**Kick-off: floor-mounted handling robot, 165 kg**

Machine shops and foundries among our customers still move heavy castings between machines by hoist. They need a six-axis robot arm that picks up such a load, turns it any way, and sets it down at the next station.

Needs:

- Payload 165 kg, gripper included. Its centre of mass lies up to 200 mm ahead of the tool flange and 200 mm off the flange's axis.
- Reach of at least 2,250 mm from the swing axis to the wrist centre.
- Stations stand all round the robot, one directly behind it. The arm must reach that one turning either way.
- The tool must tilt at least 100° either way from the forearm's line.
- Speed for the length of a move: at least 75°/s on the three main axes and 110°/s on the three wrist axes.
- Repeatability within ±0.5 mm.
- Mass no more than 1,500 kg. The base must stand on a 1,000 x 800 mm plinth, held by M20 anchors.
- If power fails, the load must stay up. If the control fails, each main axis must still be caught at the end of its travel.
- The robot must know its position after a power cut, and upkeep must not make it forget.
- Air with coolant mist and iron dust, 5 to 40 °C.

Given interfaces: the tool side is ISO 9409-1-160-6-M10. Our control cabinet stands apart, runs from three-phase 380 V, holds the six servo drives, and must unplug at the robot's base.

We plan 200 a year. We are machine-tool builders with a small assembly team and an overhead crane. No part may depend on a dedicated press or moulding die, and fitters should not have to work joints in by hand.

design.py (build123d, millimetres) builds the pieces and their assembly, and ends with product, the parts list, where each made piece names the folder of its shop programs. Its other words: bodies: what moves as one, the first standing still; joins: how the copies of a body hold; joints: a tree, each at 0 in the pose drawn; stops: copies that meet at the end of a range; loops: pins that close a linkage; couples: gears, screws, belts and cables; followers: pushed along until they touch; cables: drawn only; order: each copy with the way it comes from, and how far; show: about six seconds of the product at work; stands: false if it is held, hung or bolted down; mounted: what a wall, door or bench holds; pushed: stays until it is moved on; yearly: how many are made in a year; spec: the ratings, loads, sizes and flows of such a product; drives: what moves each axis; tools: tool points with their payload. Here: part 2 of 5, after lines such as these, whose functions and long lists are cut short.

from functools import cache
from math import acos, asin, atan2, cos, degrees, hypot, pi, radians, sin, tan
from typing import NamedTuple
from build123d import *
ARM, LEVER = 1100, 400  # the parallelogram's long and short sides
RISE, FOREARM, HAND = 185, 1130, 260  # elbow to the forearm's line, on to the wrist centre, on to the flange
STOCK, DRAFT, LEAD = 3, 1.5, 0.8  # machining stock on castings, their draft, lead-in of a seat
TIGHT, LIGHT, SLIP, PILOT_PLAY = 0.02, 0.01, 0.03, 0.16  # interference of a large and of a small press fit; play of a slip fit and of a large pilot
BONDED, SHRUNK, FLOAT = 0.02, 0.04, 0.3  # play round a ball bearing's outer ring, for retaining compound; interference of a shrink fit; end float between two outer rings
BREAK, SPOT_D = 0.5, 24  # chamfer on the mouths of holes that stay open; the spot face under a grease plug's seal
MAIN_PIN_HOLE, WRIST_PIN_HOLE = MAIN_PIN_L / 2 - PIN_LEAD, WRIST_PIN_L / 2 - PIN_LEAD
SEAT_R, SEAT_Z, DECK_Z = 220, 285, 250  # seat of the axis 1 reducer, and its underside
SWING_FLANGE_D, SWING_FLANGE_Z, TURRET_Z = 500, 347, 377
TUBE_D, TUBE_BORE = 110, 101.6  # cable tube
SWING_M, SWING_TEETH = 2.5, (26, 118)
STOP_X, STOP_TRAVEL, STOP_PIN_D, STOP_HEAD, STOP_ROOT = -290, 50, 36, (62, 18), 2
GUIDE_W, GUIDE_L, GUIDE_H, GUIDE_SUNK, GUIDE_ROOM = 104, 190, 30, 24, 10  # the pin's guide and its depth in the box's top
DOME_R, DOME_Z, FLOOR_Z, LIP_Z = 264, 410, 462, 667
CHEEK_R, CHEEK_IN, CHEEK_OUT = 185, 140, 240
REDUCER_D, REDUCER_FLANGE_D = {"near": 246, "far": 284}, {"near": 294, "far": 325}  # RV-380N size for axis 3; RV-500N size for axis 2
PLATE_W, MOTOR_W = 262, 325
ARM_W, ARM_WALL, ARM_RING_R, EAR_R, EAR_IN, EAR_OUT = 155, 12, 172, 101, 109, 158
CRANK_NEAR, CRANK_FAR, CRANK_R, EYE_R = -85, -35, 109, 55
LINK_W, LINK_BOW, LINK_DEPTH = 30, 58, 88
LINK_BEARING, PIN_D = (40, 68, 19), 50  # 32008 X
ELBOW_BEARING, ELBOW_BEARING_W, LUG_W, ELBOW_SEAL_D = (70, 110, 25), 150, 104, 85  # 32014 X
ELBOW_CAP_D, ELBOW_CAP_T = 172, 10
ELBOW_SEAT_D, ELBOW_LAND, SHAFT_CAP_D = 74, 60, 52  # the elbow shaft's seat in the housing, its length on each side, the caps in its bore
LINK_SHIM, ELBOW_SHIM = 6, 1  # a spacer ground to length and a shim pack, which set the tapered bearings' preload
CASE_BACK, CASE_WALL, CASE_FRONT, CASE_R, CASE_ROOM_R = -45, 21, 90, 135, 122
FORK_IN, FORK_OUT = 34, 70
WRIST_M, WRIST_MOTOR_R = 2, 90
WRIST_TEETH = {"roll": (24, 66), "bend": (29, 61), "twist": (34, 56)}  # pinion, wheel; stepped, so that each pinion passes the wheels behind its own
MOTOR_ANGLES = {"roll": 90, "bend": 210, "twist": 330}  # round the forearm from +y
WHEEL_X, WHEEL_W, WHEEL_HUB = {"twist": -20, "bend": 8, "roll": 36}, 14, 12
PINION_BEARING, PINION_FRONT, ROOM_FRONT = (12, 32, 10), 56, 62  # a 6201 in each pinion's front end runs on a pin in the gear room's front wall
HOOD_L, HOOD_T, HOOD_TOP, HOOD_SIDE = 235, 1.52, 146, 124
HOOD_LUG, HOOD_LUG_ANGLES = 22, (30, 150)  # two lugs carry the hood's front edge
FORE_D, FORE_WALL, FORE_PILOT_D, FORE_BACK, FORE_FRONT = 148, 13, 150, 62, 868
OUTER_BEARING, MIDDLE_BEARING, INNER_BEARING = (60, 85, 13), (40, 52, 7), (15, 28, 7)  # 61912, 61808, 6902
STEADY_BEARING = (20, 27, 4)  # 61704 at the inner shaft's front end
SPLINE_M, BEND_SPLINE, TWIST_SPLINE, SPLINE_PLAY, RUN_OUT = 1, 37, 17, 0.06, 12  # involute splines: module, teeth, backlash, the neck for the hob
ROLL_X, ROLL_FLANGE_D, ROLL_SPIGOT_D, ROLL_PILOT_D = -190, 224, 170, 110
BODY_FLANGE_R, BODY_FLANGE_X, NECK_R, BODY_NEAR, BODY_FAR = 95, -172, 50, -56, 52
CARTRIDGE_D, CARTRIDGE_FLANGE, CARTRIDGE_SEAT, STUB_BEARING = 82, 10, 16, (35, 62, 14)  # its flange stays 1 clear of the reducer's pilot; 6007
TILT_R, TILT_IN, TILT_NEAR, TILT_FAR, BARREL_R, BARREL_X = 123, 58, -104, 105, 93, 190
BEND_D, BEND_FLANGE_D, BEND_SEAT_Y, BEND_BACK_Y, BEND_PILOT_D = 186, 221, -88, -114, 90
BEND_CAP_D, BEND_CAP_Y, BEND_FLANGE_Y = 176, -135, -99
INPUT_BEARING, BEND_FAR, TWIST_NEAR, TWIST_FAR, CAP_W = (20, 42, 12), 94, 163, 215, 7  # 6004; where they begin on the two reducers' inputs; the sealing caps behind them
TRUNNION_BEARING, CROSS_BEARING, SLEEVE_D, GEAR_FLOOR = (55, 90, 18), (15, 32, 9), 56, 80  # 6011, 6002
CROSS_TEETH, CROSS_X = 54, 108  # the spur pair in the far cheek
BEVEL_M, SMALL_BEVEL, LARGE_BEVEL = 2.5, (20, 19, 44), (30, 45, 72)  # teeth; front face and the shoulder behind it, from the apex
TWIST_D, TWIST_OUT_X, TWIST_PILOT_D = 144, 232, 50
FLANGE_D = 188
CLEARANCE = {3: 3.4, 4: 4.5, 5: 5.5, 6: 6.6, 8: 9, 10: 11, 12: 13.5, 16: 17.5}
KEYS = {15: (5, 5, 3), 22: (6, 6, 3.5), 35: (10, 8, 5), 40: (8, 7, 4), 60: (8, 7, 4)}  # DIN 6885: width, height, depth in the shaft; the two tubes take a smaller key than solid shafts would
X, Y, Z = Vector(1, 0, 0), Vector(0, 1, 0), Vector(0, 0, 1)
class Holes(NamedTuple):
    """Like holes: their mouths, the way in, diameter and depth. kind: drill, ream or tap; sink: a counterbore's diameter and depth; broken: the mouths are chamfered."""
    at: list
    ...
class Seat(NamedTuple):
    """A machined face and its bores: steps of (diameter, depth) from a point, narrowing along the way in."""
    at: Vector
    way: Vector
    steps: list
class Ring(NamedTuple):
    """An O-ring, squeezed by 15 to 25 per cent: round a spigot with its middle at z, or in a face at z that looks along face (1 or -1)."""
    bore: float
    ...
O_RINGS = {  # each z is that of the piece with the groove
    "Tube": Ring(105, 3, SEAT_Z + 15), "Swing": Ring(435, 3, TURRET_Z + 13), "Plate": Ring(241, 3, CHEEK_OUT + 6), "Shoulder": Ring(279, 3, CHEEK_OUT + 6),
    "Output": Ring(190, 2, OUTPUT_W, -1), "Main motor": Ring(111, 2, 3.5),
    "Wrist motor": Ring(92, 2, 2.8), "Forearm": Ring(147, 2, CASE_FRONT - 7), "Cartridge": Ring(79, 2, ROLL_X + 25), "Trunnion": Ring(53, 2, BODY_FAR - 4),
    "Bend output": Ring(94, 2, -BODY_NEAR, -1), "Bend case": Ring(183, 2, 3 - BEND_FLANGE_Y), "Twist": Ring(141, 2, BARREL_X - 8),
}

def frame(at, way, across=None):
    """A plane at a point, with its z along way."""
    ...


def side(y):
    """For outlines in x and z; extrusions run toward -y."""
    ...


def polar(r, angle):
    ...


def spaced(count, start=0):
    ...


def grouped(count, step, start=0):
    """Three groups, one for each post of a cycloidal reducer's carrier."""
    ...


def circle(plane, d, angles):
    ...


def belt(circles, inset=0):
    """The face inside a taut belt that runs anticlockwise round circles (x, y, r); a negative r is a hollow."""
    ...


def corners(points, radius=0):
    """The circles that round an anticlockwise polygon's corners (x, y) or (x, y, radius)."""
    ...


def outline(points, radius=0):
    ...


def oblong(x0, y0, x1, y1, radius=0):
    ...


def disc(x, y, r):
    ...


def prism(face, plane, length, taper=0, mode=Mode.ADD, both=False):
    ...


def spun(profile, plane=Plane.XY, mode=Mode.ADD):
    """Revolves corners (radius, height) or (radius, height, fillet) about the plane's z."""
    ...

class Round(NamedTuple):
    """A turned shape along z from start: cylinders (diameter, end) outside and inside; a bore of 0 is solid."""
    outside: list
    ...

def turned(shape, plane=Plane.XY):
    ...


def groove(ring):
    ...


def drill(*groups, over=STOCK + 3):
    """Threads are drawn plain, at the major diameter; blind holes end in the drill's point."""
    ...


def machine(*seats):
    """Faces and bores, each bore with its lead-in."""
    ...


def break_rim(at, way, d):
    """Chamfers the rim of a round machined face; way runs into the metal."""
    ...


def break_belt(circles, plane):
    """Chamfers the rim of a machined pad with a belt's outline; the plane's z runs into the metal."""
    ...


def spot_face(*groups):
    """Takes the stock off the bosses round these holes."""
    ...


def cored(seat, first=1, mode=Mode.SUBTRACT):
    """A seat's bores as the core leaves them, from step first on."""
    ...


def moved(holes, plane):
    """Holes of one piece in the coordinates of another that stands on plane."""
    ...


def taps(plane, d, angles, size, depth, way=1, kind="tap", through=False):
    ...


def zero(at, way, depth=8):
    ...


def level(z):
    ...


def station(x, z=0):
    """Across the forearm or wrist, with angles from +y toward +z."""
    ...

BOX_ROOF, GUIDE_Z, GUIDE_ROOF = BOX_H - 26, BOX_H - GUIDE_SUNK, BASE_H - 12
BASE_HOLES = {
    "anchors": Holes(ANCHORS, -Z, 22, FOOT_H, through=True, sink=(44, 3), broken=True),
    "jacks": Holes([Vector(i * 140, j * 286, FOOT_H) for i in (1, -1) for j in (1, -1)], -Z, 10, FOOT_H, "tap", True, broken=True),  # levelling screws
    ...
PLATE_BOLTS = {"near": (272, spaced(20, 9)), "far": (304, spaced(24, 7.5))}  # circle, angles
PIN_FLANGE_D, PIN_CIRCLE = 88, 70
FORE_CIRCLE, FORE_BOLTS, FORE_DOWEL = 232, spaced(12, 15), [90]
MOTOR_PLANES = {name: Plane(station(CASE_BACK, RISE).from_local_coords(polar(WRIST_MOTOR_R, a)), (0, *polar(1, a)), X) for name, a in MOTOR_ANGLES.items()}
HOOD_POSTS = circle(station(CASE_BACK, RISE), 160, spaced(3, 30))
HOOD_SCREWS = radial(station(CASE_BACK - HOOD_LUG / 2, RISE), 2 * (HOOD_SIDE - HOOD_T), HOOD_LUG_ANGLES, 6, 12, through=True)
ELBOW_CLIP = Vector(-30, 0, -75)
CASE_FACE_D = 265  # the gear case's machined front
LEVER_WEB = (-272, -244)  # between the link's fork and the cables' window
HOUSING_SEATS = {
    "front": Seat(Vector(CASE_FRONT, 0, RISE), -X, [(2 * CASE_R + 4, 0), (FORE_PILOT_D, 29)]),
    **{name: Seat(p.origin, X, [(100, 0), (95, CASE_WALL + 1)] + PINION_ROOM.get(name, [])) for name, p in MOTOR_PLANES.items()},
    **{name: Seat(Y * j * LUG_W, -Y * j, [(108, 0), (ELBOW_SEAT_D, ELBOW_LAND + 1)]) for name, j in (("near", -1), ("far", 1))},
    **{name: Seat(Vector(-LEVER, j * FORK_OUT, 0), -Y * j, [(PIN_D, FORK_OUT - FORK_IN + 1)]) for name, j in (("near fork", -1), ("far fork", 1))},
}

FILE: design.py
HOUSING_HOLES = {
    "forearm": taps(station(CASE_FRONT, RISE), FORE_CIRCLE, FORE_BOLTS, 10, 17, -1),
    "dowel": taps(station(CASE_FRONT, RISE), FORE_CIRCLE, FORE_DOWEL, 10, 12, -1, "ream"),
    "motors": Holes([q for p in MOTOR_PLANES.values() for q in circle(p, 115, spaced(4, 45))], X, 8, 12, "tap"),
    "posts": Holes(HOOD_POSTS, X, 6, 10, "tap"),
    "grease": Holes([Vector(x, 0, RISE + z) for x, z in ((-5, 154), (56, 144))], -Z, 10, 36, "tap", True),
    "outlets": taps(station(CASE_BACK + 2, RISE), 72, spaced(3, 30), 10, CASE_WALL - 2, through=True),  # they hold it on the mill, and let old grease out
    "clip": Holes([Vector(LEVER_WEB[1], 20, 34)], -X, 6, LEVER_WEB[1] - LEVER_WEB[0], "tap", True),
    "elbow clip": Holes([ELBOW_CLIP], Z, 6, 11, "tap"),
    "pinion pins": Holes([p.offset(ROOM_FRONT - CASE_BACK).origin for p in MOTOR_PLANES.values()], X, 16, 16, "ream"),
    **{f"hood {k}": holes for k, holes in enumerate(HOOD_SCREWS, 1)},
    "pin": Holes([Vector(-LEVER - 60, -52, 0)], X, 8, 36, "tap", True),
}


def trefoil(top, flank, radius):
    """Corners round the three wrist motors: their backs at top, the flats between them at flank."""
    half = (flank - top * cos(radians(60))) / sin(radians(60))
    return corners([(polar(top, a)[0] - k * half * sin(radians(a)), polar(top, a)[1] + k * half * cos(radians(a))) for a in MOTOR_ANGLES.values() for k in (-1, 1)], radius)


@cache
def housing_casting():
    with BuildPart() as part:
        back = trefoil(HOOD_TOP + 2, HOOD_SIDE + 8, 22)
        round_ = [(x * 6 / hypot(x, y), y * 6 / hypot(x, y), CASE_R - 5) for x, y, _ in back]
        prism(belt(back), station(CASE_BACK + 2, RISE), 25)
        for plane, post in zip(MOTOR_PLANES.values(), HOOD_POSTS):
            prism(oblong(-51, -51, 51, 51, 16), plane.offset(3), -3 - STOCK)
            prism(disc(0, 0, 9), frame(post, X).offset(3), -3 - STOCK)
        loft([station(CASE_BACK + 27, RISE) * belt(back), station(30, RISE) * belt(round_)], ruled=True)
        spun([(0, 20), (CASE_R - 3, 20), (CASE_R + 2, 26), (CASE_R + 2, 40), (CASE_R - 3, CASE_FRONT + STOCK), (0, CASE_FRONT + STOCK)], station(0, RISE))
        with BuildPart(mode=Mode.PRIVATE) as lever:
            prism(belt([(-LEVER, 0, 60), (-150, -144, -100), (0, 0, 72), (40, 90, 42), (-10, 110, 24), (-50, 72, -12)]), side(0), LUG_W - 3, both=True)
            prism(outline([(-470, -FORK_OUT), (-300, -FORK_OUT), (-130, 3 - LUG_W), (100, 3 - LUG_W), (100, LUG_W - 3), (-130, LUG_W - 3), (-300, FORK_OUT), (-470, FORK_OUT)]), level(0), 200, mode=Mode.INTERSECT, both=True)
            prism(oblong(-500, -FORK_IN, LEVER_WEB[0], FORK_IN, 12), level(0), 100, mode=Mode.SUBTRACT, both=True)
            prism(outline([(LEVER_WEB[1], -54), (-120, -73), (-72, -73), (-72, 73), (-120, 73), (LEVER_WEB[1], 54)], 16), level(0), 100, mode=Mode.SUBTRACT, both=True)
            prism(outline([(LEVER_WEB[0] - 12, -22), (LEVER_WEB[0] - 12, -70), (LEVER_WEB[1] + 8, -70)]), side(0), FORK_IN, mode=Mode.SUBTRACT, both=True)  # clears the link in an overrun
            for j in (1, -1):  # a facet under each flank, where the lever widens
                facet = [(j * FORK_OUT, -60), (j * FORK_OUT, -90), (j * LUG_W, -90), (j * LUG_W, -8)][::j]
                loft([station(x, -drop) * outline(facet) for x, drop in ((-300, 0), (-120, 0), (-50, 56))], ruled=True, mode=Mode.SUBTRACT)
        add(lever.part)
        for j in (1, -1):  # room for the lower arm's ears
            prism(belt([(0, 0, EAR_R + 4), (40, -8, EAR_R + 4)]), side(j * (EAR_IN - 3)), -j * 60, mode=Mode.SUBTRACT)
        prism(disc(0, 0, 50), side(0), LUG_W + STOCK, both=True)
        prism(oblong(ELBOW_CLIP.X - 14, -13, 20, 13, 6), level(ELBOW_CLIP.Z), 16, -5)
        for a in HOOD_LUG_ANGLES:
            prism(oblong(HOOD_SIDE - HOOD_T - 12, -14, HOOD_SIDE - HOOD_T, 14, 3), Plane((CASE_BACK + 3, 0, RISE), (0, *polar(1, a)), X), -HOOD_LUG - 3)
        for j in (1, -1):  # an oval boss and a ledge on each flank
            prism(belt([(36, RISE + 2, 13), (36, RISE + 38, 13)]), side(j * (CASE_R + 7)), j * 24, -8)
            prism(oblong(-10, RISE - 62, 36, RISE - 52, 4), side(j * (CASE_R + 1)), j * 30, -4)
        for p in HOUSING_HOLES["grease"].at:
            spun([(0, -22), (15, -22), (12, 0), (0, 0)], Plane(p))
        spun([(0, CASE_BACK + CASE_WALL), (CASE_ROOM_R - 2, CASE_BACK + CASE_WALL, 3), (CASE_ROOM_R, ROOM_FRONT, 8), (0, ROOM_FRONT)], station(0, RISE), Mode.SUBTRACT)
        prism(outline([(-58, -42), (0, -52), (54, -42), (62, 47), (-58, 47)], 26), side(0), LUG_W - ELBOW_LAND, mode=Mode.SUBTRACT, both=True)  # hollow between the shaft's two seats
        for name in ("front", "near", "far", *MOTOR_PLANES):
            cored(HOUSING_SEATS[name])
        prism(disc(-LEVER, 0, PIN_D / 2 - STOCK), side(0), FORK_OUT + 1, mode=Mode.SUBTRACT, both=True)
    return part.part


def make_elbow_housing():
    with BuildPart() as part:
        add(housing_casting())
        for plane, post in zip(MOTOR_PLANES.values(), HOOD_POSTS):
            prism(oblong(-52, -52, 52, 52, 16), plane, -STOCK - 1, mode=Mode.SUBTRACT)
            prism(disc(0, 0, 10), frame(post, X), -STOCK - 1, mode=Mode.SUBTRACT)
        machine(*HOUSING_SEATS.values())
        break_rim(HOUSING_SEATS["front"].at, -X, CASE_FACE_D)
        drill(*HOUSING_HOLES.values(), over=1)
    return part.part


# ================================================================ forearm: z runs along it
FORE_FLANGE_X, ROLL_CIRCLE, ROLL_BOLTS = CASE_FRONT + 22, 206, spaced(12, 15)
FORE_FLANGE_R, FORE_STEP_R, FORE_STEP_X = 130, 104, FORE_FLANGE_X + STOCK + 0.7  # the root flange, and the step where the face under its screw heads ends
FORE_PADS = (378, 530)
FORE_SPIGOT = [(56 - LEAD, FORE_BACK), (56, FORE_BACK + LEAD), (56, 78), ((FORE_PILOT_D - PILOT_PLAY) / 2 - LEAD, 78), ((FORE_PILOT_D - PILOT_PLAY) / 2, 78 + LEAD), ((FORE_PILOT_D - PILOT_PLAY) / 2, CASE_FRONT)]
FOREARM_SEATS = [Seat(Z * FORE_BACK, Z, [(100, 0), (OUTER_BEARING[1] + BONDED, OUTER_BEARING[2]), (78, 42)]), Seat(Z * FORE_FRONT, -Z, [(230, 0), (ROLL_SPIGOT_D, 16)])]
FOREARM_HOLES = {
    "flange": moved(HOUSING_HOLES["forearm"].back(FORE_FLANGE_X - CASE_FRONT), station(0, RISE)),
    "dowel": taps(level(CASE_FRONT), FORE_CIRCLE, FORE_DOWEL, 10, 12, kind="ream"),
    "retainer": taps(level(FORE_BACK), 99, spaced(4, 45), 5, 15),
    "reducer": taps(level(FORE_FRONT), ROLL_CIRCLE, ROLL_BOLTS, 8, 21, -1),
    "zero": zero((110, 0, FORE_FRONT - 14), -X),
    "pads": Holes([Vector(0, FORE_D / 2 + 6, z) for z in FORE_PADS], -Y, 8, 9, "tap", broken=True),
}


@cache
def forearm_pattern():
    r, s = FORE_D / 2, STOCK
    with BuildPart() as part:
        spun([(0, FORE_BACK - s), (56 + s, FORE_BACK - s), (56 + s, 78 - s), (FORE_PILOT_D / 2 + s, 78 - s), (FORE_PILOT_D / 2 + s, CASE_FRONT - s), (FORE_FLANGE_R, CASE_FRONT - s), (FORE_FLANGE_R, FORE_FLANGE_X + s),
              (91, FORE_FLANGE_X + s + 1, 6), (89, 166, 10), (r, 184, 20), (r, 795, 10), (r + 10, 803, 8), (r + 14, 834, 10), (110, 837, 5), (110, FORE_FRONT + s), (0, FORE_FRONT + s)])
        for p in FOREARM_HOLES["pads"].at:
            spun([(0, -14), (19, -14), (15, 0), (0, 0)], frame(p, Y))
    return part.part


@cache
def forearm_core():
    r = FORE_D / 2 - FORE_WALL
    with BuildPart() as part:
        spun([(0, 0), (36, 0), (36, 98, 4), (78, 110, 8), (78, 160, 8), (r, 178, 20), (r, 812, 10), (r + 8, 850), (r + 8, FORE_FRONT + 70), (0, FORE_FRONT + 70)])
    return part.part


def forearm_casting():
    with BuildPart() as part:
        add(forearm_pattern())
        add(forearm_core(), mode=Mode.SUBTRACT)
    return part.part


def make_forearm():
    with BuildPart() as part:
        add(forearm_casting())
        spun([(0, FORE_BACK), *FORE_SPIGOT, (140, CASE_FRONT), (140, 50), (0, 50)], mode=Mode.SUBTRACT)
        spun([(FORE_STEP_R, FORE_FLANGE_X), (140, FORE_FLANGE_X), (140, FORE_FLANGE_X + 8), (FORE_STEP_R, FORE_FLANGE_X + 8)], mode=Mode.SUBTRACT)
        break_rim(Z * CASE_FRONT, Z, 2 * FORE_FLANGE_R)
        break_rim(Z * FORE_FLANGE_X, -Z, 2 * FORE_FLANGE_R)
        break_rim(Z * FORE_STEP_X, -Z, 2 * FORE_STEP_R)
        machine(*FOREARM_SEATS)
        groove(O_RINGS["Forearm"])
        drill(*FOREARM_HOLES.values(), over=1)
    return part.part


# ================================================================ wrist body and tilt housing: origin at the wrist centre
BODY_CIRCLE, BODY_BOLTS, BODY_DOWEL = 160, spaced(12, 15), [90]
BODY_STEP_R = 68  # the face under the screw heads runs out into the neck's fillet
BEND_CIRCLE, BEND_BOLTS, BEND_DOWEL = 118, grouped(3, 19), [60]
RING_CIRCLE, RING_BOLTS = 204, spaced(12, 15)
SLEEVE_CIRCLE, SLEEVE_BOLTS = 74, spaced(4, 45)
CARTRIDGE_CIRCLE, CARTRIDGE_BOLTS = 96, spaced(4, 45)
TWIST_CIRCLE, TWIST_BOLTS = 168, spaced(12, 15)
BODY_SEATS = {
    "back": Seat(X * ROLL_X, X, [(2 * BODY_FLANGE_R + 6, 0), (ROLL_PILOT_D, CARTRIDGE_SEAT), (CARTRIDGE_D, 120)]),
    "near": Seat(Y * BODY_NEAR, Y, [(150, 0), (BEND_PILOT_D, 6)]),
    "far": Seat(Y * BODY_FAR, -Y, [(100, 0), (SLEEVE_D, 14)]),
}
BODY_HOLES = {
    "flange": Holes(circle(station(BODY_FLANGE_X), BODY_CIRCLE, BODY_BOLTS), -X, 9, BODY_FLANGE_X - ROLL_X, through=True),
    "dowel": taps(station(ROLL_X), BODY_CIRCLE, BODY_DOWEL, 8, WRIST_PIN_HOLE, kind="ream"),
    "reducer": taps(side(BODY_NEAR), BEND_CIRCLE, BEND_BOLTS, 10, 17, -1),
    "key dowel": taps(side(BODY_NEAR), BEND_CIRCLE, BEND_DOWEL, 8, WRIST_PIN_HOLE, -1, "ream"),
    "trunnion": taps(side(BODY_FAR), SLEEVE_CIRCLE, SLEEVE_BOLTS, 5, 8),
    "cartridge": taps(station(ROLL_X + CARTRIDGE_SEAT), CARTRIDGE_CIRCLE, CARTRIDGE_BOLTS, 5, 9),
    "roll zero": zero((ROLL_X + 9, BODY_FLANGE_R, 0), -Y),
    "bend zero": zero((0, 28, 56), -Z, 6),
    **{name: Holes([Z * k * 59], -Z * k, 10, 18, "tap", True) for name, k in (("inlet", 1), ("outlet", -1))},  # for grease
}


@cache
def body_casting():
    with BuildPart() as part:
        spun([(0, ROLL_X - STOCK), (BODY_FLANGE_R, ROLL_X - STOCK), (BODY_FLANGE_R, BODY_FLANGE_X + 2), (BODY_STEP_R, BODY_FLANGE_X + 4, 4), (NECK_R + 1, -134, 30), (NECK_R, 0), (0, 0)], station(0))
        spun([(0, -BODY_FAR - STOCK), (47, -BODY_FAR - STOCK), (56, -BODY_FAR + 8, 8), (56, 20, 6), (72, 30, 4), (72, -BODY_NEAR + STOCK), (0, -BODY_NEAR + STOCK)], side(0))
        prism(disc(0, 0, 12), Plane.XY, BODY_HOLES["inlet"].at[0].Z + STOCK, 3, both=True)
        spun([(0, -BODY_FAR + 13), (43, -BODY_FAR + 13, 6), (42, -BODY_NEAR + 9), (0, -BODY_NEAR + 9)], side(0), Mode.SUBTRACT)
        spun([(0, ROLL_X - 9), (CARTRIDGE_D / 2 - STOCK, ROLL_X - 9), (CARTRIDGE_D / 2 - STOCK, -74), (CARTRIDGE_D / 2 + 0.5, -74), (CARTRIDGE_D / 2 + 0.5, -10), (0, -10)], station(0), Mode.SUBTRACT)
        cored(BODY_SEATS["far"])
    return part.part


def make_wrist_body():
    with BuildPart() as part:
        add(body_casting())
        machine(*BODY_SEATS.values())
        spun([(BODY_STEP_R, BODY_FLANGE_X), (100, BODY_FLANGE_X), (100, BODY_FLANGE_X + 6), (BODY_STEP_R, BODY_FLANGE_X + 6)], station(0), Mode.SUBTRACT)
        break_rim(X * ROLL_X, X, 2 * BODY_FLANGE_R)
        break_rim(X * BODY_FLANGE_X, -X, 2 * BODY_FLANGE_R)
        spot_face(BODY_HOLES["inlet"], BODY_HOLES["outlet"])
        drill(*BODY_HOLES.values(), over=1)
    return part.part


BARREL_FACE_D = 2 * BARREL_R + 2
GEAR_POCKET = [(0, 0, 62), (CROSS_X, 0, 59)]
GEAR_COVER = [(0, 0, 80), (CROSS_X, 0, 74)]
COVER_SCREWS = [polar(70, a) for a in (90, 150, 210, 270)] + [(CROSS_X + polar(66.5, a)[0], polar(66.5, a)[1]) for a in (-90, -35, 35, 90)]
TILT_SEATS = {
    "near": Seat(Y * TILT_NEAR, Y, [(BEND_FLANGE_D + 1, BEND_SEAT_Y - TILT_NEAR), (BEND_D, -TILT_IN - TILT_NEAR + 1)]),
    "trunnion": Seat(Y * GEAR_FLOOR, -Y, [(96, 0), (TRUNNION_BEARING[1] + BONDED, GEAR_FLOOR - TILT_IN + 1)]),
    "sleeve": Seat(Vector(CROSS_X, GEAR_FLOOR, 0), -Y, [(96, 0), (90, 10), (SLEEVE_D, GEAR_FLOOR - 11)]),  # on past the bevel's teeth
    "front": Seat(X * BARREL_X, -X, [(2 * BARREL_R + 6, 0), (TWIST_D, 30)]),
}
TILT_HOLES = {
    "ring": taps(side(BEND_SEAT_Y), RING_CIRCLE, [a for a in RING_BOLTS if abs(a - 180) > 50], 8, 16, -1),
    "ring through": taps(side(BEND_SEAT_Y), RING_CIRCLE, [a for a in RING_BOLTS if abs(a - 180) < 50], 8, -BEND_SEAT_Y - TILT_IN, -1, through=True),
    "sleeve": taps(frame((CROSS_X, GEAR_FLOOR - 10, 0), -Y), SLEEVE_CIRCLE, SLEEVE_BOLTS, 5, 9),
    "cover": Holes([Vector(x, TILT_FAR, z) for x, z in COVER_SCREWS], -Y, 5, 10, "tap"),
    "front": taps(station(BARREL_X), TWIST_CIRCLE, TWIST_BOLTS, 8, 14, -1),
    **{name: Holes([Vector(142, 0, k * (BARREL_R + 1))], -Z * k, 10, 26, "tap", True) for name, k in (("inlet", 1), ("outlet", -1))},  # for grease
    **{f"gear {name}": Holes([Vector(CROSS_X / 2, GEAR_FLOOR + 12, k * 81)], -Z * k, 10, 22, "tap", True) for name, k in (("inlet", 1), ("outlet", -1))},  # for the spur pair's grease
    "bend zero": zero((0, TILT_IN + 12, 86), -Z),
    "twist zero": zero((BARREL_X - 11, 0, -BARREL_R - 1), Z),
}


@cache
def tilt_casting():
    with BuildPart() as part:
        rows = [(0, 100, 92, TILT_R, 84, 24), (60, 100, 92, 108, 82, 40), (120, 96, 92, 95, 85, 70), (170, BARREL_R, BARREL_R, BARREL_R, BARREL_R, BARREL_R - 2)]  # x; near and far width; near and far height; corner
        loft([station(x) * belt([(r - near, r - hn, r), (far - r, r - hf, r), (far - r, hf - r, r), (r - near, hn - r, r)]) for x, near, far, hn, hf, r in rows])
        spun([(0, 150), (BARREL_R - 6, 150), (BARREL_FACE_D / 2, 168), (BARREL_FACE_D / 2, BARREL_X + STOCK), (0, BARREL_X + STOCK)], station(0))
        spun([(0, TILT_IN), (TILT_R + 1, TILT_IN, 5), (TILT_R + 1, -TILT_NEAR - 0.5, 3), (0, -TILT_NEAR - 0.5)], side(0))
        spun([(0, TILT_IN), (86, TILT_IN, 5), (85, 93, 3), (0, 93)], frame((0, 0, 0), Y))
        prism(disc(TILT_HOLES["inlet"].at[0].X, 0, 11), Plane.XY, TILT_HOLES["inlet"].at[0].Z + STOCK, both=True)
        prism(belt(GEAR_COVER), side(TILT_IN + 8), TILT_IN + 8 - TILT_FAR - STOCK)
        port = TILT_HOLES["gear inlet"].at[0]
        prism(disc(port.X, port.Y, 10), Plane.XY, port.Z + STOCK, both=True)
        throat, mouth = 65, 65 + 150 * tan(radians(30))  # the fork's floor lets the neck come within 60 degrees on both sides
        prism(outline([(-200, -150), (mouth, -150), (throat, 0, 60), (mouth, 150), (-200, 150)]), side(0), TILT_IN, mode=Mode.SUBTRACT, both=True)
        prism(disc(0, 0, 77), side(-17), 50, mode=Mode.SUBTRACT)
        with BuildPart(mode=Mode.PRIVATE) as room:
            spun([(0, 84), (16, 84), (58, 116, 10), (TWIST_D / 2 - STOCK, 140, 10), (TWIST_D / 2 - STOCK, BARREL_X + 9), (0, BARREL_X + 9)], station(0))
            prism(oblong(60, 43, 156, 120), level(0), 100, mode=Mode.SUBTRACT, both=True)
            prism(disc(0, 0, BEND_D / 2 + 8), side(-17), 100, mode=Mode.SUBTRACT)
        add(room.part, mode=Mode.SUBTRACT)
        prism(belt(GEAR_POCKET), side(GEAR_FLOOR), -40, mode=Mode.SUBTRACT)
        cored(TILT_SEATS["near"], 0)
        cored(TILT_SEATS["trunnion"])
        cored(TILT_SEATS["sleeve"], 2)
    return part.part


def make_tilt_housing():
    with BuildPart() as part:
        add(tilt_casting())
        prism(belt(GEAR_COVER, -5), side(TILT_FAR), -STOCK - 1, mode=Mode.SUBTRACT)
        machine(*TILT_SEATS.values())
        break_rim(TILT_SEATS["front"].at, -X, BARREL_FACE_D)
        break_belt(GEAR_COVER, side(TILT_FAR))
        spot_face(*(TILT_HOLES[name] for name in ("inlet", "outlet", "gear inlet", "gear outlet")))
        drill(*TILT_HOLES.values(), over=1)
    return part.part


# ================================================================ gears
def half_tooth(module, teeth, backlash, r):
    """Half the angle that an involute tooth of 20 degrees spans at radius r."""
    pitch, angle = module * teeth / 2, radians(20)
    roll = acos(min(pitch * cos(angle) / r, 1))
    return (pi * module / 2 - backlash) / (2 * pitch) + tan(angle) - angle - (tan(roll) - roll)


def spline_socket(teeth):
    """The corners of the broach for a spline."""
    radii = [SPLINE_M * (teeth / 2 + k) for k in (-1.1, -0.5, 0, 0.55, 1.15)]
    flanks = [(r, -1) for r in radii] + [(r, 1) for r in radii[::-1]]
    return [polar(r, a + way * degrees(half_tooth(SPLINE_M, teeth, 0, r))) for a in spaced(teeth) for r, way in flanks]


def spur(module, teeth, backlash=0.1):
    """Involute teeth of 20 degrees, the first on +x."""
    pitch = module * teeth / 2
    base, tip, root = pitch * cos(radians(20)), pitch + module, pitch - 1.25 * module
    half = lambda r: half_tooth(module, teeth, backlash, r)
    low = max(base, root)
    at = lambda r, t: Vector(r * cos(t), r * sin(t))
    edges = []
    for k in range(teeth):
        t, step = 2 * pi * k / teeth, 2 * pi / teeth
        flank = lambda way: [at(r, t + way * half(r)) for r in (low, (low + tip) / 2, tip)]
        foot = lambda way: [Edge.make_line(*[at(r, t + way * half(low)) for r in (root, low)[::-way]])] if low > root else []
        edges += [*foot(-1), Edge.make_three_point_arc(*flank(-1)), Edge.make_three_point_arc(flank(-1)[2], at(tip, t), flank(1)[2]), Edge.make_three_point_arc(*flank(1)[::-1]), *foot(1)]
        edges.append(Edge.make_three_point_arc(at(root, t + half(low)), at(root, t + step / 2), at(root, t + step - half(low))))
    return Face(Wire(edges))


class Gear(NamedTuple):
    """A hobbed gear: its turned blank, its teeth from z to z, the bore that is keyed (on +x), and the set screw's size and height (on -x)."""
    blank: Round
    module: float
    teeth: int
    face: tuple
    keyed: float = 0
    screw: tuple = None

    def holes(self):
        if not self.screw:
            return []
        size, z = self.screw
        r = next(d for d, end in self.blank.outside if end > z) / 2
        return [Holes([Vector(-r, 0, z)], X, size, r - self.keyed / 2 + 1, "tap", True)]


def keyway_top(d):
    """From the axis to the bottom of a hub's keyway."""
    _, height, depth = KEYS[d]
    return d / 2 + height - depth + 0.3


def tip(module, teeth):
    return module * (teeth + 2)


def cut_gear(gear):
    turned(gear.blank)
    z0, z1 = gear.face
    prism(disc(0, 0, tip(gear.module, gear.teeth) / 2 + 1) - spur(gear.module, gear.teeth), level(z0), z1 - z0, mode=Mode.SUBTRACT)
    if gear.keyed:
        w = KEYS[gear.keyed][0]
        prism(oblong(0, -w / 2, keyway_top(gear.keyed), w / 2), level(gear.blank.start), gear.blank.end - gear.blank.start, mode=Mode.SUBTRACT)
    if gear.screw:
        drill(*gear.holes(), over=1)


PINION_X = CASE_BACK + 6  # where the wrist pinions' hubs begin
SWING_PINION = Gear(Round([(tip(SWING_M, SWING_TEETH[0]), 28), (55, 62)], [(35, 62)]), SWING_M, SWING_TEETH[0], (0, 28), 35, (8, 46))
CENTRE_GEAR = Gear(Round([(tip(SWING_M, SWING_TEETH[1]), 24)], [(130, 12), (250, 24)]), SWING_M, SWING_TEETH[1], (0, 24))
CENTRE_BOLTS = taps(level(12), 148, spaced(6), 9, 12, -1, "drill", True)
CROSS_GEAR = Gear(Round([(20, 3), (tip(WRIST_M, CROSS_TEETH), 17)], [(15, 17)]), WRIST_M, CROSS_TEETH, (3, 17), 15)
SHAFT_END = {"twist": 15, "bend": 40, "roll": 60}  # where the wheels sit


def wrist_pinion(axis):
    """A sleeve from the motor's shaft to the bearing in its front end, shut in between the two."""
    teeth, start, end = WRIST_TEETH[axis][0], WHEEL_X[axis] - 1 - PINION_X, PINION_FRONT - PINION_X
    face = (start, start + WHEEL_W + 2)
    blank = Round([(40, face[0]), (tip(WRIST_M, teeth), face[1]), (40, end)], [(22, 42), (29, end - PINION_BEARING[2]), (PINION_BEARING[1] - LIGHT, end)])
    return Gear(blank, WRIST_M, teeth, face, 22, (6, 7))


def wrist_wheel(axis):
    d, hub, nose = SHAFT_END[axis], {"twist": 32, "bend": 58, "roll": 76}[axis], {"twist": 19, "bend": 44, "roll": 67}[axis]
    end = WHEEL_W + WHEEL_HUB + (0 if axis == "roll" else 2)
    return Gear(Round([(tip(WRIST_M, WRIST_TEETH[axis][1]), WHEEL_W), (hub, end - 2), (nose, end)], [(d, end)]), WRIST_M, WRIST_TEETH[axis][1], (0, WHEEL_W), d, (6, WHEEL_W + 5.5))


def make_gear(gear):
    with BuildPart() as part:
        cut_gear(gear)
    return part.part


def make_swing_pinion():
    return make_gear(SWING_PINION)


def make_centre_gear():
    with BuildPart() as part:
        cut_gear(CENTRE_GEAR)
        drill(CENTRE_BOLTS, over=1)
    return part.part


def make_cross_gear():
    return make_gear(CROSS_GEAR)


def make_roll_pinion():
    return make_gear(wrist_pinion("roll"))


def make_bend_pinion():
    return make_gear(wrist_pinion("bend"))


def make_twist_pinion():
    return make_gear(wrist_pinion("twist"))


def make_roll_wheel():
    return make_gear(wrist_wheel("roll"))


def make_bend_wheel():
    return make_gear(wrist_wheel("bend"))


def make_twist_wheel():
    return make_gear(wrist_wheel("twist"))

# ================================================================ shafts
class Shaft(NamedTuple):
    """A turned shaft with key seats (diameter, middle, length) on +x, tapped ends, and a spline on its front end or a splined socket in its rear end (teeth, length)."""
    shape: Round
    keys: list = []
    holes: list = []
    spline: tuple = None
    socket: tuple = None

    @property
    def neck(self):
        """Where the hob runs out behind the spline: radius, from, to."""
        teeth, length = self.spline
        return SPLINE_M * (teeth / 2 - 1.4), self.shape.end - length - RUN_OUT, self.shape.end - length


def key_seat(d, z, length):
    w, _, depth = KEYS[d]
    prism(belt([(z - (length - w) / 2, 0, w / 2), (z + (length - w) / 2, 0, w / 2)]), Plane((d / 2 - depth, 0, 0), Z, X), depth + 1, mode=Mode.SUBTRACT)


def make_shaft(shaft):
    with BuildPart() as part:
        turned(shaft.shape)
        for key in shaft.keys:
            key_seat(*key)
        if shaft.spline:
            (teeth, length), (r, z0, z1) = shaft.spline, shaft.neck
            spun([(r, z0), (r + 5, z0), (r + 5, z1), (r, z1)], mode=Mode.SUBTRACT)
            prism(disc(0, 0, r + 5) - spur(SPLINE_M, teeth, SPLINE_PLAY), level(z1), length, mode=Mode.SUBTRACT)
        if shaft.socket:
            teeth, length = shaft.socket
            prism(Face(Wire.make_polygon(spline_socket(teeth))), level(shaft.shape.start), length, mode=Mode.SUBTRACT)
        if shaft.holes:
            drill(*shaft.holes, over=1)
    return part.part


def end_tap(z, way, size, depth):
    return Holes([Z * z], Z * way, size, depth, "tap")


BEND_SOCKET, TWIST_SOCKET, ROLL_INPUT_X = -236, -213, -277  # mouths of the two stubs' sockets, back of the roll reducer's input
STUB_BACK, STUB_FRONT = -179, -LARGE_BEVEL[2]
TWIST_HEAD, TWIST_FRONT = -186, -SMALL_BEVEL[2]
BEND_GRIP, TWIST_GRIP = 20, 16  # the splines' lengths: the outer one enters first
OUTER_END, MIDDLE_END, INNER_END = FOREARM + ROLL_INPUT_X + 38, FOREARM + BEND_SOCKET + BEND_GRIP, FOREARM + TWIST_SOCKET + TWIST_GRIP
MIDDLE_STEADY, INNER_STEADY = MIDDLE_END - BEND_GRIP - RUN_OUT - MIDDLE_BEARING[2] - 1, INNER_END - TWIST_GRIP - RUN_OUT - STEADY_BEARING[2] - 1  # where the shafts' front bearings begin
OUTER_TUBE = Shaft(Round([(60, FORE_BACK + OUTER_BEARING[2]), (63.5, FOREARM + ROLL_INPUT_X - 1), (60, OUTER_END)],
                         [(MIDDLE_BEARING[1] + BONDED, WHEEL_X["roll"] + 7), (47.62, MIDDLE_STEADY - 0.5), (MIDDLE_BEARING[1] + BONDED, OUTER_END)], WHEEL_X["roll"]),
                   [(60, WHEEL_X["roll"] + 17, 16), (60, FOREARM + ROLL_INPUT_X + 11, 16)])
MIDDLE_TUBE = Shaft(Round([(40, WHEEL_X["roll"] + 7), (44.45, MIDDLE_STEADY), (40, MIDDLE_END - BEND_GRIP - RUN_OUT), (tip(SPLINE_M, BEND_SPLINE), MIDDLE_END)],
                          [(INNER_BEARING[1] + BONDED, WHEEL_X["bend"] + 7), (25.4, INNER_STEADY - 0.5), (STEADY_BEARING[1] + BONDED, MIDDLE_END)], WHEEL_X["bend"], 0.4),
                    [(40, WHEEL_X["bend"] + 17, 16)], spline=(BEND_SPLINE, BEND_GRIP))
INNER_SHAFT = Shaft(Round([(15, WHEEL_X["bend"] + 7), (22.225, INNER_STEADY), (20, INNER_END - TWIST_GRIP - RUN_OUT), (tip(SPLINE_M, TWIST_SPLINE), INNER_END)], None, WHEEL_X["twist"]),
                    [(15, WHEEL_X["twist"] + 13, 20)], spline=(TWIST_SPLINE, TWIST_GRIP))
BEND_STUB = Shaft(Round([(48, STUB_BACK - 3), (42, STUB_BACK), (35, TWIST_FRONT)],
                        [(SPLINE_M * (BEND_SPLINE - 1.8), TWIST_HEAD), (INNER_BEARING[1] + BONDED, TWIST_HEAD + 7 + FLOAT), (21, TWIST_FRONT - 7), (INNER_BEARING[1] + BONDED, TWIST_FRONT)], BEND_SOCKET),
                  [(35, STUB_FRONT + 10, 16)], socket=(BEND_SPLINE, BEND_GRIP + 2))
TWIST_STUB = Shaft(Round([(30, TWIST_HEAD - 2), (19, TWIST_HEAD), (15, -SMALL_BEVEL[1] - 0.5)], [(SPLINE_M * (TWIST_SPLINE - 1.8), TWIST_SOCKET + TWIST_GRIP + 4), (0, -SMALL_BEVEL[1] - 0.5)], TWIST_SOCKET),
                   [(15, TWIST_FRONT + 12, 18)], [end_tap(-SMALL_BEVEL[1] - 0.5, -1, 6, 13)], socket=(TWIST_SPLINE, TWIST_GRIP + 2))
CROSS_END = GEAR_FLOOR + CROSS_GEAR.blank.end
CROSS_SHAFT = Shaft(Round([(15, GEAR_FLOOR), (14.98, CROSS_END - 0.5)], None, SMALL_BEVEL[1] + 0.5), [(15, SMALL_BEVEL[2] - 12, 18), (15, GEAR_FLOOR + 11.5, 22)],
                    [end_tap(SMALL_BEVEL[1] + 0.5, 1, 6, 13), end_tap(CROSS_END - 0.5, -1, 6, 13)])


def make_outer_tube():
    return make_shaft(OUTER_TUBE)


def make_middle_tube():
    return make_shaft(MIDDLE_TUBE)


def make_inner_shaft():
    return make_shaft(INNER_SHAFT)


def make_bend_stub():
    return make_shaft(BEND_STUB)


def make_twist_stub():
    return make_shaft(TWIST_STUB)


def make_cross_shaft():
    return make_shaft(CROSS_SHAFT)


# ================================================================ turned pieces
class Turned(NamedTuple):
    shape: Round
    holes: list = []
    ring: Ring = None


def make_turned(piece):
    with BuildPart() as part:
        turned(piece.shape)
        if piece.ring:
            groove(piece.ring)
        if piece.holes:
            drill(*piece.holes, over=1)
    return part.part


def through(z, d, angles, size, length, sink=None, way=-1):
    """Clearance holes for screws of that size, entering at height z."""
    return Holes(circle(level(z), d, angles), Z * way, CLEARANCE[size], length, through=True, sink=sink)


TUBE_TOP = FLOOR_Z + 14
CABLE_TUBE = Turned(Round([(146, DECK_Z), (TUBE_D, TUBE_TOP)], [(TUBE_BORE, TUBE_TOP)], DECK_Z - 8, 1), [through(DECK_Z - 8, 132, spaced(4, 45), 6, 8, way=1)], O_RINGS["Tube"])
STOP_PIN = Turned(Round([(STOP_HEAD[0], GUIDE_Z + STOP_HEAD[1]), (STOP_PIN_D, SWING_FLANGE_Z - 2)], None, GUIDE_Z, 1))
MOTOR_PLATES = {name: Turned(Round([(REDUCER_FLANGE_D[name], PLATE_W), (REDUCER_D[name] - 2, PLATE_W + 12), (232, MOTOR_W)], [(REDUCER_D[name], CHEEK_OUT + 13), (168, MOTOR_W - 30), (114.3, MOTOR_W)], CHEEK_OUT, 1.5),
                             [through(PLATE_W, *PLATE_BOLTS[name], 12, PLATE_W - CHEEK_OUT), taps(level(MOTOR_W), 200, spaced(4, 45), 12, 24, -1), taps(level(MOTOR_W), 206, (0, 180), 10, MOTOR_W - CHEEK_OUT - 13, -1, through=True)])
                for name in ("near", "far")}
ELBOW_SHAFT = Turned(Round([(ELBOW_BEARING[0], 0.5 - LUG_W), (ELBOW_SEAT_D + SHRUNK, LUG_W - 0.5), (ELBOW_BEARING[0], ELBOW_BEARING_W)],
                           [(SHAFT_CAP_D, CAP_W + 1 - ELBOW_BEARING_W), (47.62, ELBOW_BEARING_W - CAP_W - 1), (SHAFT_CAP_D, ELBOW_BEARING_W)], -ELBOW_BEARING_W, 1))  # chilled, and shrunk into the housing
ELBOW_SPACER = Turned(Round([(ELBOW_SEAL_D, ELBOW_BEARING_W - ELBOW_BEARING[2])], [(ELBOW_BEARING[0] + 0.1, ELBOW_BEARING_W - ELBOW_BEARING[2])], LUG_W, 1))
ELBOW_CAP = Turned(Round([(ELBOW_BEARING[1] - 0.1, EAR_OUT), (ELBOW_CAP_D, EAR_OUT + ELBOW_CAP_T)], [(98, EAR_OUT - 2), (0, EAR_OUT + ELBOW_CAP_T)], ELBOW_BEARING_W + ELBOW_SHIM, 1),
                   [through(EAR_OUT + ELBOW_CAP_T, 146, spaced(6, 30), 8, ELBOW_CAP_T, (15, 5)), taps(level(EAR_OUT + ELBOW_CAP_T), 80, [0], 6, ELBOW_CAP_T + 2, -1, through=True)])
BUTTON_CAP = Turned(Round([(66, 16)], None, 0, 2), [Holes([Z * 16], -Z, 11, 16, through=True, sink=(18, 10))])
PIN_IN = LINK_SHIM / 2 + LINK_BEARING[2]  # the link's bearings end this far from its middle
JOURNAL_D, CAP_PILOT = LINK_BEARING[0] - SLIP, (22, 5)  # the cones slide onto the pins and are clamped; the lower cap's pilot in its pin
UPPER_PIN = Turned(Round([(PIN_D - 0.02, -PIN_IN), (JOURNAL_D, PIN_IN + 14)], None, -FORK_OUT - 2, 1), [end_tap(PIN_IN + 14, -1, 12, 24)])
UPPER_BUSH = Turned(Round([(PIN_D - 0.03, FORK_OUT + 2)], [(LINK_BEARING[0], PIN_IN + 16), (13.5, FORK_OUT - 12), (20, FORK_OUT + 2)], PIN_IN, 1))
LOWER_PIN = Turned(Round([(PIN_FLANGE_D, CRANK_NEAR), (PIN_D - 0.02, -PIN_IN), (JOURNAL_D, PIN_IN - 1)], [(0, PIN_IN - 1 - CAP_PILOT[1]), (CAP_PILOT[0], PIN_IN - 1)], CRANK_NEAR - 10, 1),
                   [end_tap(PIN_IN - 1 - CAP_PILOT[1], -1, 10, 22), through(CRANK_NEAR - 10, PIN_CIRCLE, spaced(4, 45), 8, 10, way=1)])
LOWER_CAP = Turned(Round([(CAP_PILOT[0] - SLIP, PIN_IN), (PIN_D, LINK_W + 4)], [(11, PIN_IN + 5), (19, LINK_W + 4)], PIN_IN - CAP_PILOT[1], 0.5))
LINK_SPACER = Turned(Round([(48, 1.5 - LINK_SHIM / 2), (59.2, LINK_SHIM / 2 - 1.5), (48, LINK_SHIM / 2)], [(40.2, LINK_SHIM / 2)], -LINK_SHIM / 2))  # its collar centres it in the eye until the pin is in
CARTRIDGE = Turned(Round([(ROLL_PILOT_D - 1, ROLL_X + CARTRIDGE_SEAT), (CARTRIDGE_D - 0.03, STUB_FRONT)],
                         [(STUB_BEARING[1] + BONDED, STUB_BACK + STUB_BEARING[2] + FLOAT), (56, STUB_FRONT - STUB_BEARING[2]), (STUB_BEARING[1] + BONDED, STUB_FRONT)], ROLL_X + CARTRIDGE_SEAT - CARTRIDGE_FLANGE),
                   [through(ROLL_X + CARTRIDGE_SEAT - CARTRIDGE_FLANGE, CARTRIDGE_CIRCLE, CARTRIDGE_BOLTS, 5, CARTRIDGE_FLANGE, (9.5, 5), 1)], O_RINGS["Cartridge"])
SLEEVE_BORE = [(CROSS_BEARING[1] + BONDED, SMALL_BEVEL[2] + CROSS_BEARING[2]), (27, GEAR_FLOOR - CROSS_BEARING[2] - FLOAT), (CROSS_BEARING[1] + BONDED, GEAR_FLOOR)]
# The end screws clamp gears, inner rings and these spacers as one stack. Each spacer is longer than the land between the outer rings, so the balls bear none of it
SPACER_TUBE = (19.05, 15.24)
CROSS_SPACER = Turned(Round([(SPACER_TUBE[0], GEAR_FLOOR - CROSS_BEARING[2])], [(SPACER_TUBE[1], GEAR_FLOOR - CROSS_BEARING[2])], SMALL_BEVEL[2] + CROSS_BEARING[2], 0.3))
STUB_SPACER = Turned(Round([(SPACER_TUBE[0], TWIST_FRONT - INNER_BEARING[2])], [(SPACER_TUBE[1], TWIST_FRONT - INNER_BEARING[2])], TWIST_HEAD + INNER_BEARING[2], 0.3))
PIN_FOOT = ROOM_FRONT + HOUSING_HOLES["pinion pins"].depth - 1
PINION_PIN = Turned(Round([(PINION_BEARING[0] - SLIP, PINION_FRONT + 0.5), (HOUSING_HOLES["pinion pins"].d + SHRUNK, PIN_FOOT)], None, PINION_FRONT - PINION_BEARING[2] - 2, 1))
TRUNNION_X = GEAR_FLOOR - TRUNNION_BEARING[2]
TRUNNION = Turned(Round([(SLEEVE_D - 0.03, BODY_FAR), (88, TRUNNION_X - 1.5), (63, TRUNNION_X), (TRUNNION_BEARING[0], GEAR_FLOOR)], SLEEVE_BORE, SMALL_BEVEL[2]),
                  [through(TRUNNION_X - 1.5, SLEEVE_CIRCLE, SLEEVE_BOLTS, 5, TRUNNION_X - 1.5 - BODY_FAR, (9.5, 4.5))], O_RINGS["Trunnion"])
BEVEL_SLEEVE = Turned(Round([(SLEEVE_D - 0.03, GEAR_FLOOR - 10), (88, GEAR_FLOOR)], SLEEVE_BORE, SMALL_BEVEL[2]), [through(GEAR_FLOOR, SLEEVE_CIRCLE, SLEEVE_BOLTS, 5, 10, (9.5, 5))])
WRIST_RING = Turned(Round([(BEND_FLANGE_D - 1, 1 - TILT_NEAR), (2 * TILT_R, -BEND_BACK_Y - 1)], [(BEND_D, 1.4 - TILT_NEAR), (175, -BEND_BACK_Y - 1)], -BEND_FLANGE_Y, 0.8),
                    [through(-BEND_BACK_Y - 1, RING_CIRCLE, RING_BOLTS, 8, BEND_FLANGE_Y - BEND_BACK_Y - 1)])  # its collar, which centres the seal on the reducer's spigot
WRIST_CAP = Turned(Round([(BEND_CAP_D, -BEND_CAP_Y)], None, -BEND_BACK_Y, 3), [through(-BEND_CAP_Y, BEND_CIRCLE, BEND_BOLTS, 10, BEND_BACK_Y - BEND_CAP_Y, (22, 12))])
FLANGE_CIRCLE, FLANGE_BOLTS, FLANGE_DOWEL = 74, spaced(8, 22.5), [0]
# The tool's face is ISO 9409-1-160-6-M10: pilot 100 H7, six M10 and a 10 H7 dowel hole on a 160 circle.
TOOL_FLANGE = Turned(Round([(122, HAND - 17), (FLANGE_D, HAND)], [(TWIST_PILOT_D, HAND - 8), (100, HAND)], TWIST_OUT_X, 1),
                     [through(HAND - 8, FLANGE_CIRCLE, FLANGE_BOLTS, 10, HAND - 8 - TWIST_OUT_X, (17, 10)), taps(level(HAND), 160, spaced(6), 10, 17, -1, through=True),
                      taps(level(HAND), 160, [90], 10, 17, -1, "ream", True), taps(level(TWIST_OUT_X), 106, FLANGE_DOWEL, 8, WRIST_PIN_HOLE, kind="ream"), zero((0, -FLANGE_D / 2, HAND - 9), Y)])
HOOD_POST = Turned(Round([(12.7, HOOD_L - HOOD_T)], None, 0), [end_tap(0, 1, 6, 12), end_tap(HOOD_L - HOOD_T, -1, 6, 14), Holes([Vector(6.35, 0, HOOD_L - 40)], -X, 4, 12.7, through=True)])  # a bar in its cross hole tightens it


def make_cable_tube():
    return make_turned(CABLE_TUBE)


def make_stop_pin():
    with BuildPart() as part:
        turned(STOP_PIN.shape)
        fillet(part.faces().filter_by(Plane.XY).sort_by(Axis.Z)[1].inner_wires()[0].edges(), STOP_ROOT)
    return part.part


def motor_plate_casting(name):
    """Stock all over, and draft from the flange's face."""
    shape = MOTOR_PLATES[name].shape
    with BuildPart() as part:
        outside, inside, z = [], [], shape.start - STOCK
        for d, end in shape.outside:
            outside += [(d / 2 + STOCK, z), (d / 2 + STOCK - (end + STOCK - z) * tan(radians(DRAFT)), end + STOCK)]
            z = end + STOCK
        z = shape.start - STOCK
        for d, end in shape.inside:
            top = end + STOCK if end == shape.end else end - STOCK
            inside += [(d / 2 - STOCK, z), (d / 2 - STOCK, top)]
            z = top
        spun(outside + inside[::-1])
    return part.part


def make_motor_plate():
    return make_turned(MOTOR_PLATES["near"])


def make_shoulder_plate():
    return make_turned(MOTOR_PLATES["far"])


def make_elbow_shaft():
    return make_turned(ELBOW_SHAFT)


def make_elbow_spacer():
    return make_turned(ELBOW_SPACER)


def make_elbow_cap():
    return make_turned(ELBOW_CAP)


def make_button_cap():
    return make_turned(BUTTON_CAP)


def make_upper_pin():
    return make_turned(UPPER_PIN)


def make_upper_bush():
    return make_turned(UPPER_BUSH)


def make_lower_pin():
    return make_turned(LOWER_PIN)


def make_lower_cap():
    return make_turned(LOWER_CAP)


def make_link_spacer():
    return make_turned(LINK_SPACER)


def make_cross_spacer():
    return make_turned(CROSS_SPACER)


def make_stub_spacer():
    return make_turned(STUB_SPACER)


def make_pinion_pin():
    return make_turned(PINION_PIN)


def make_cartridge():
    return make_turned(CARTRIDGE)


def make_trunnion():
    return make_turned(TRUNNION)


def make_bevel_sleeve():
    return make_turned(BEVEL_SLEEVE)


def make_wrist_ring():
    return make_turned(WRIST_RING)


def make_wrist_cap():
    """Each group of screws lies in a kidney-shaped recess."""
    screws = WRIST_CAP.holes[0]
    with BuildPart() as part:
        turned(WRIST_CAP.shape)
        with BuildSketch(level(WRIST_CAP.shape.end)) as kidneys:
            for first, last in zip(BEND_BOLTS[::3], BEND_BOLTS[2::3]):
                SlotArc(Edge.make_three_point_arc(*(polar(BEND_CIRCLE / 2, a) for a in (first, (first + last) / 2, last))), screws.sink[0])
        extrude(kidneys.sketch, screws.sink[1], dir=-Z, mode=Mode.SUBTRACT)
        drill(screws._replace(sink=None), over=1)
    return part.part


def make_tool_flange():
    return make_turned(TOOL_FLANGE)


def make_hood_post():
    return make_turned(HOOD_POST)


# ================================================================ milled and cut pieces
DOG_T, DOG_W, DOG_TIP = 12.7, 40, 329
GUIDE_HOLES = Holes([Vector(p.X - STOP_X, p.Y, GUIDE_H) for p in BASE_HOLES["guide"].at], -Z, CLEARANCE[12], GUIDE_H, through=True, sink=(20, 12))
GUIDE_DOWELS = Holes([Vector(p.X - STOP_X, p.Y, 0) for p in BASE_HOLES["guide dowels"].at], Z, 12, MAIN_PIN_HOLE, "ream")
GUIDE_SLOTS = [(STOP_TRAVEL + GUIDE_ROOM, STOP_PIN_D + 2 * STOP_ROOT + 0.4, GUIDE_H), (STOP_TRAVEL - 0.3, STOP_HEAD[0] + 0.6, STOP_HEAD[1] + 0.3)]  # for the pin and its head: half the distance of the centres, width, depth
DOG_SCREWS = [Vector(*polar(222, a), SWING_FLANGE_Z) for a in (-18, 0, 18)]
DOG_DOWELS = taps(level(SWING_FLANGE_Z), 444, (-36, 36), 12, MAIN_PIN_HOLE + 3, kind="ream")  # a round dowel takes the blow, and a diamond pin keeps the dog from turning about it
DOG_HOLES = [Holes([Vector(p.X, p.Y, DOG_T) for p in points], -Z, d, DOG_T, kind, True) for points, d, kind in ((DOG_SCREWS, CLEARANCE[12], "drill"), (DOG_DOWELS.at, DOG_DOWELS.d, "ream"))]
SOCKETS, SOCKET_CUT, SOCKET_SCREWS = (-68, -17), (36, 113), [(i * 16, j * 65) for i in (1, -1) for j in (1, -1)]  # Han 24 B bulkhead housings
BOARD_AT, BOARD_SIZE, BOARD_SCREWS = (51, 12), (60, 110), [(i * 25, j * 50) for i in (1, -1) for j in (1, -1)]
LID_SIZE, LID_WINDOW, LID_SCREWS = (82, 148), (64, 114), [(i * 28, j * 66) for i in (1, -1) for j in (1, -1)]  # the battery lid carries the board, and comes off by itself
CELLS, CELL_PEGS, BOARD_PLUG = [(-10, 10), (10, 10)], [(-6, -49.23), (6, -2.75)], (0, 44)  # AA holders Keystone 2460, and their pegs
EARTH_AT = (54, -76)
LEAD_DS, LEAD_ROWS = ((16, 16, 16, 11, 11, 11), (8,) * 6), ((42, 23, 4, -13, -28, -43), (42, 30, 18, 6, -6, -18))  # the six motors' power and signal leads, and their places behind the sockets
GRIPPED, GROOVE_PLAY = {16: 15, 11: 10.3, 8: 7.5}, 0.4  # what the harness clamp squeezes each lead to, and the room beside it
CLAMP_L, CLAMP_T, CLAMP_LUG, CLAMP_RELIEF = 176, 16, 4, 7  # the clamp's block, the lugs at its jaws' ends, the cutter's run-out beside them
POST_L, POST_FLATS, POST_STUD, POST_Y, POST_SINK = 50, 8, 6, 80, (9.5, 1.5)  # the two M5 spacers that carry it on the connector plate, and their seats in it
POST_TAP = Holes([Z * POST_L], -Z, 5, 12, "tap")
JAW_L, JAW_W, JAW_T, JAW_R, JAW_PLAY, JAW_SCREW = 140, 15.875, 6.35, 1, 0.8, 57  # round-edged flat bar
JAW_SIDES = (-1, 1)
JAW_SEATS = [x + i * GRIPPED[ds[0]] / 2 for x, i, ds in zip(SOCKETS, JAW_SIDES, LEAD_DS)]
JAW_HOLES = Holes([Vector(i * JAW_SCREW, 0, JAW_T) for i in (1, -1)], -Z, CLEARANCE[5], JAW_T, through=True)
CLAMP_HOLES = Holes([Vector(sum(JAW_SEATS) / 2, j * POST_Y, CLAMP_T) for j in (1, -1)], -Z, CLEARANCE[5], CLAMP_T, through=True, sink=POST_SINK)
CLAMP_TAPS = [Holes([Vector(x, j * JAW_SCREW, CLAMP_T / 2) for j in (1, -1)], -X * i, 5, 12, "tap") for x, i in zip(JAW_SEATS, JAW_SIDES)]
HOOD = trefoil(HOOD_TOP, HOOD_SIDE, 0)


def make_stop_guide():
    """The stop pin slides in it, so that axis 1 reaches 180 degrees both ways."""
    with BuildPart() as part:
        prism(oblong(-GUIDE_W / 2, -GUIDE_L / 2, GUIDE_W / 2, GUIDE_L / 2), Plane.XY, GUIDE_H)
        for reach, width, depth in GUIDE_SLOTS:
            prism(belt([(0, -reach, width / 2), (0, reach, width / 2)]), Plane.XY, depth, mode=Mode.SUBTRACT)
        drill(GUIDE_HOLES, GUIDE_DOWELS, over=1)
    return part.part


def dog_outline():
    half = [(DOG_TIP, DOG_W / 2, 8), (268, DOG_W / 2, 20), (250, 50, 40), (232, 98, 60), (190, 163, 12), (150, 138, 8), (176, 92, 60), (195, 40, 60)]
    return outline([(x, -y, r) for x, y, r in half[::-1]] + half)


def make_stop_dog():
    with BuildPart() as part:
        prism(dog_outline(), Plane.XY, DOG_T)
        chamfer([e for face in part.faces().filter_by(Plane.XY) for e in face.edges()], BREAK)
        drill(*DOG_HOLES, over=1)
    return part.part
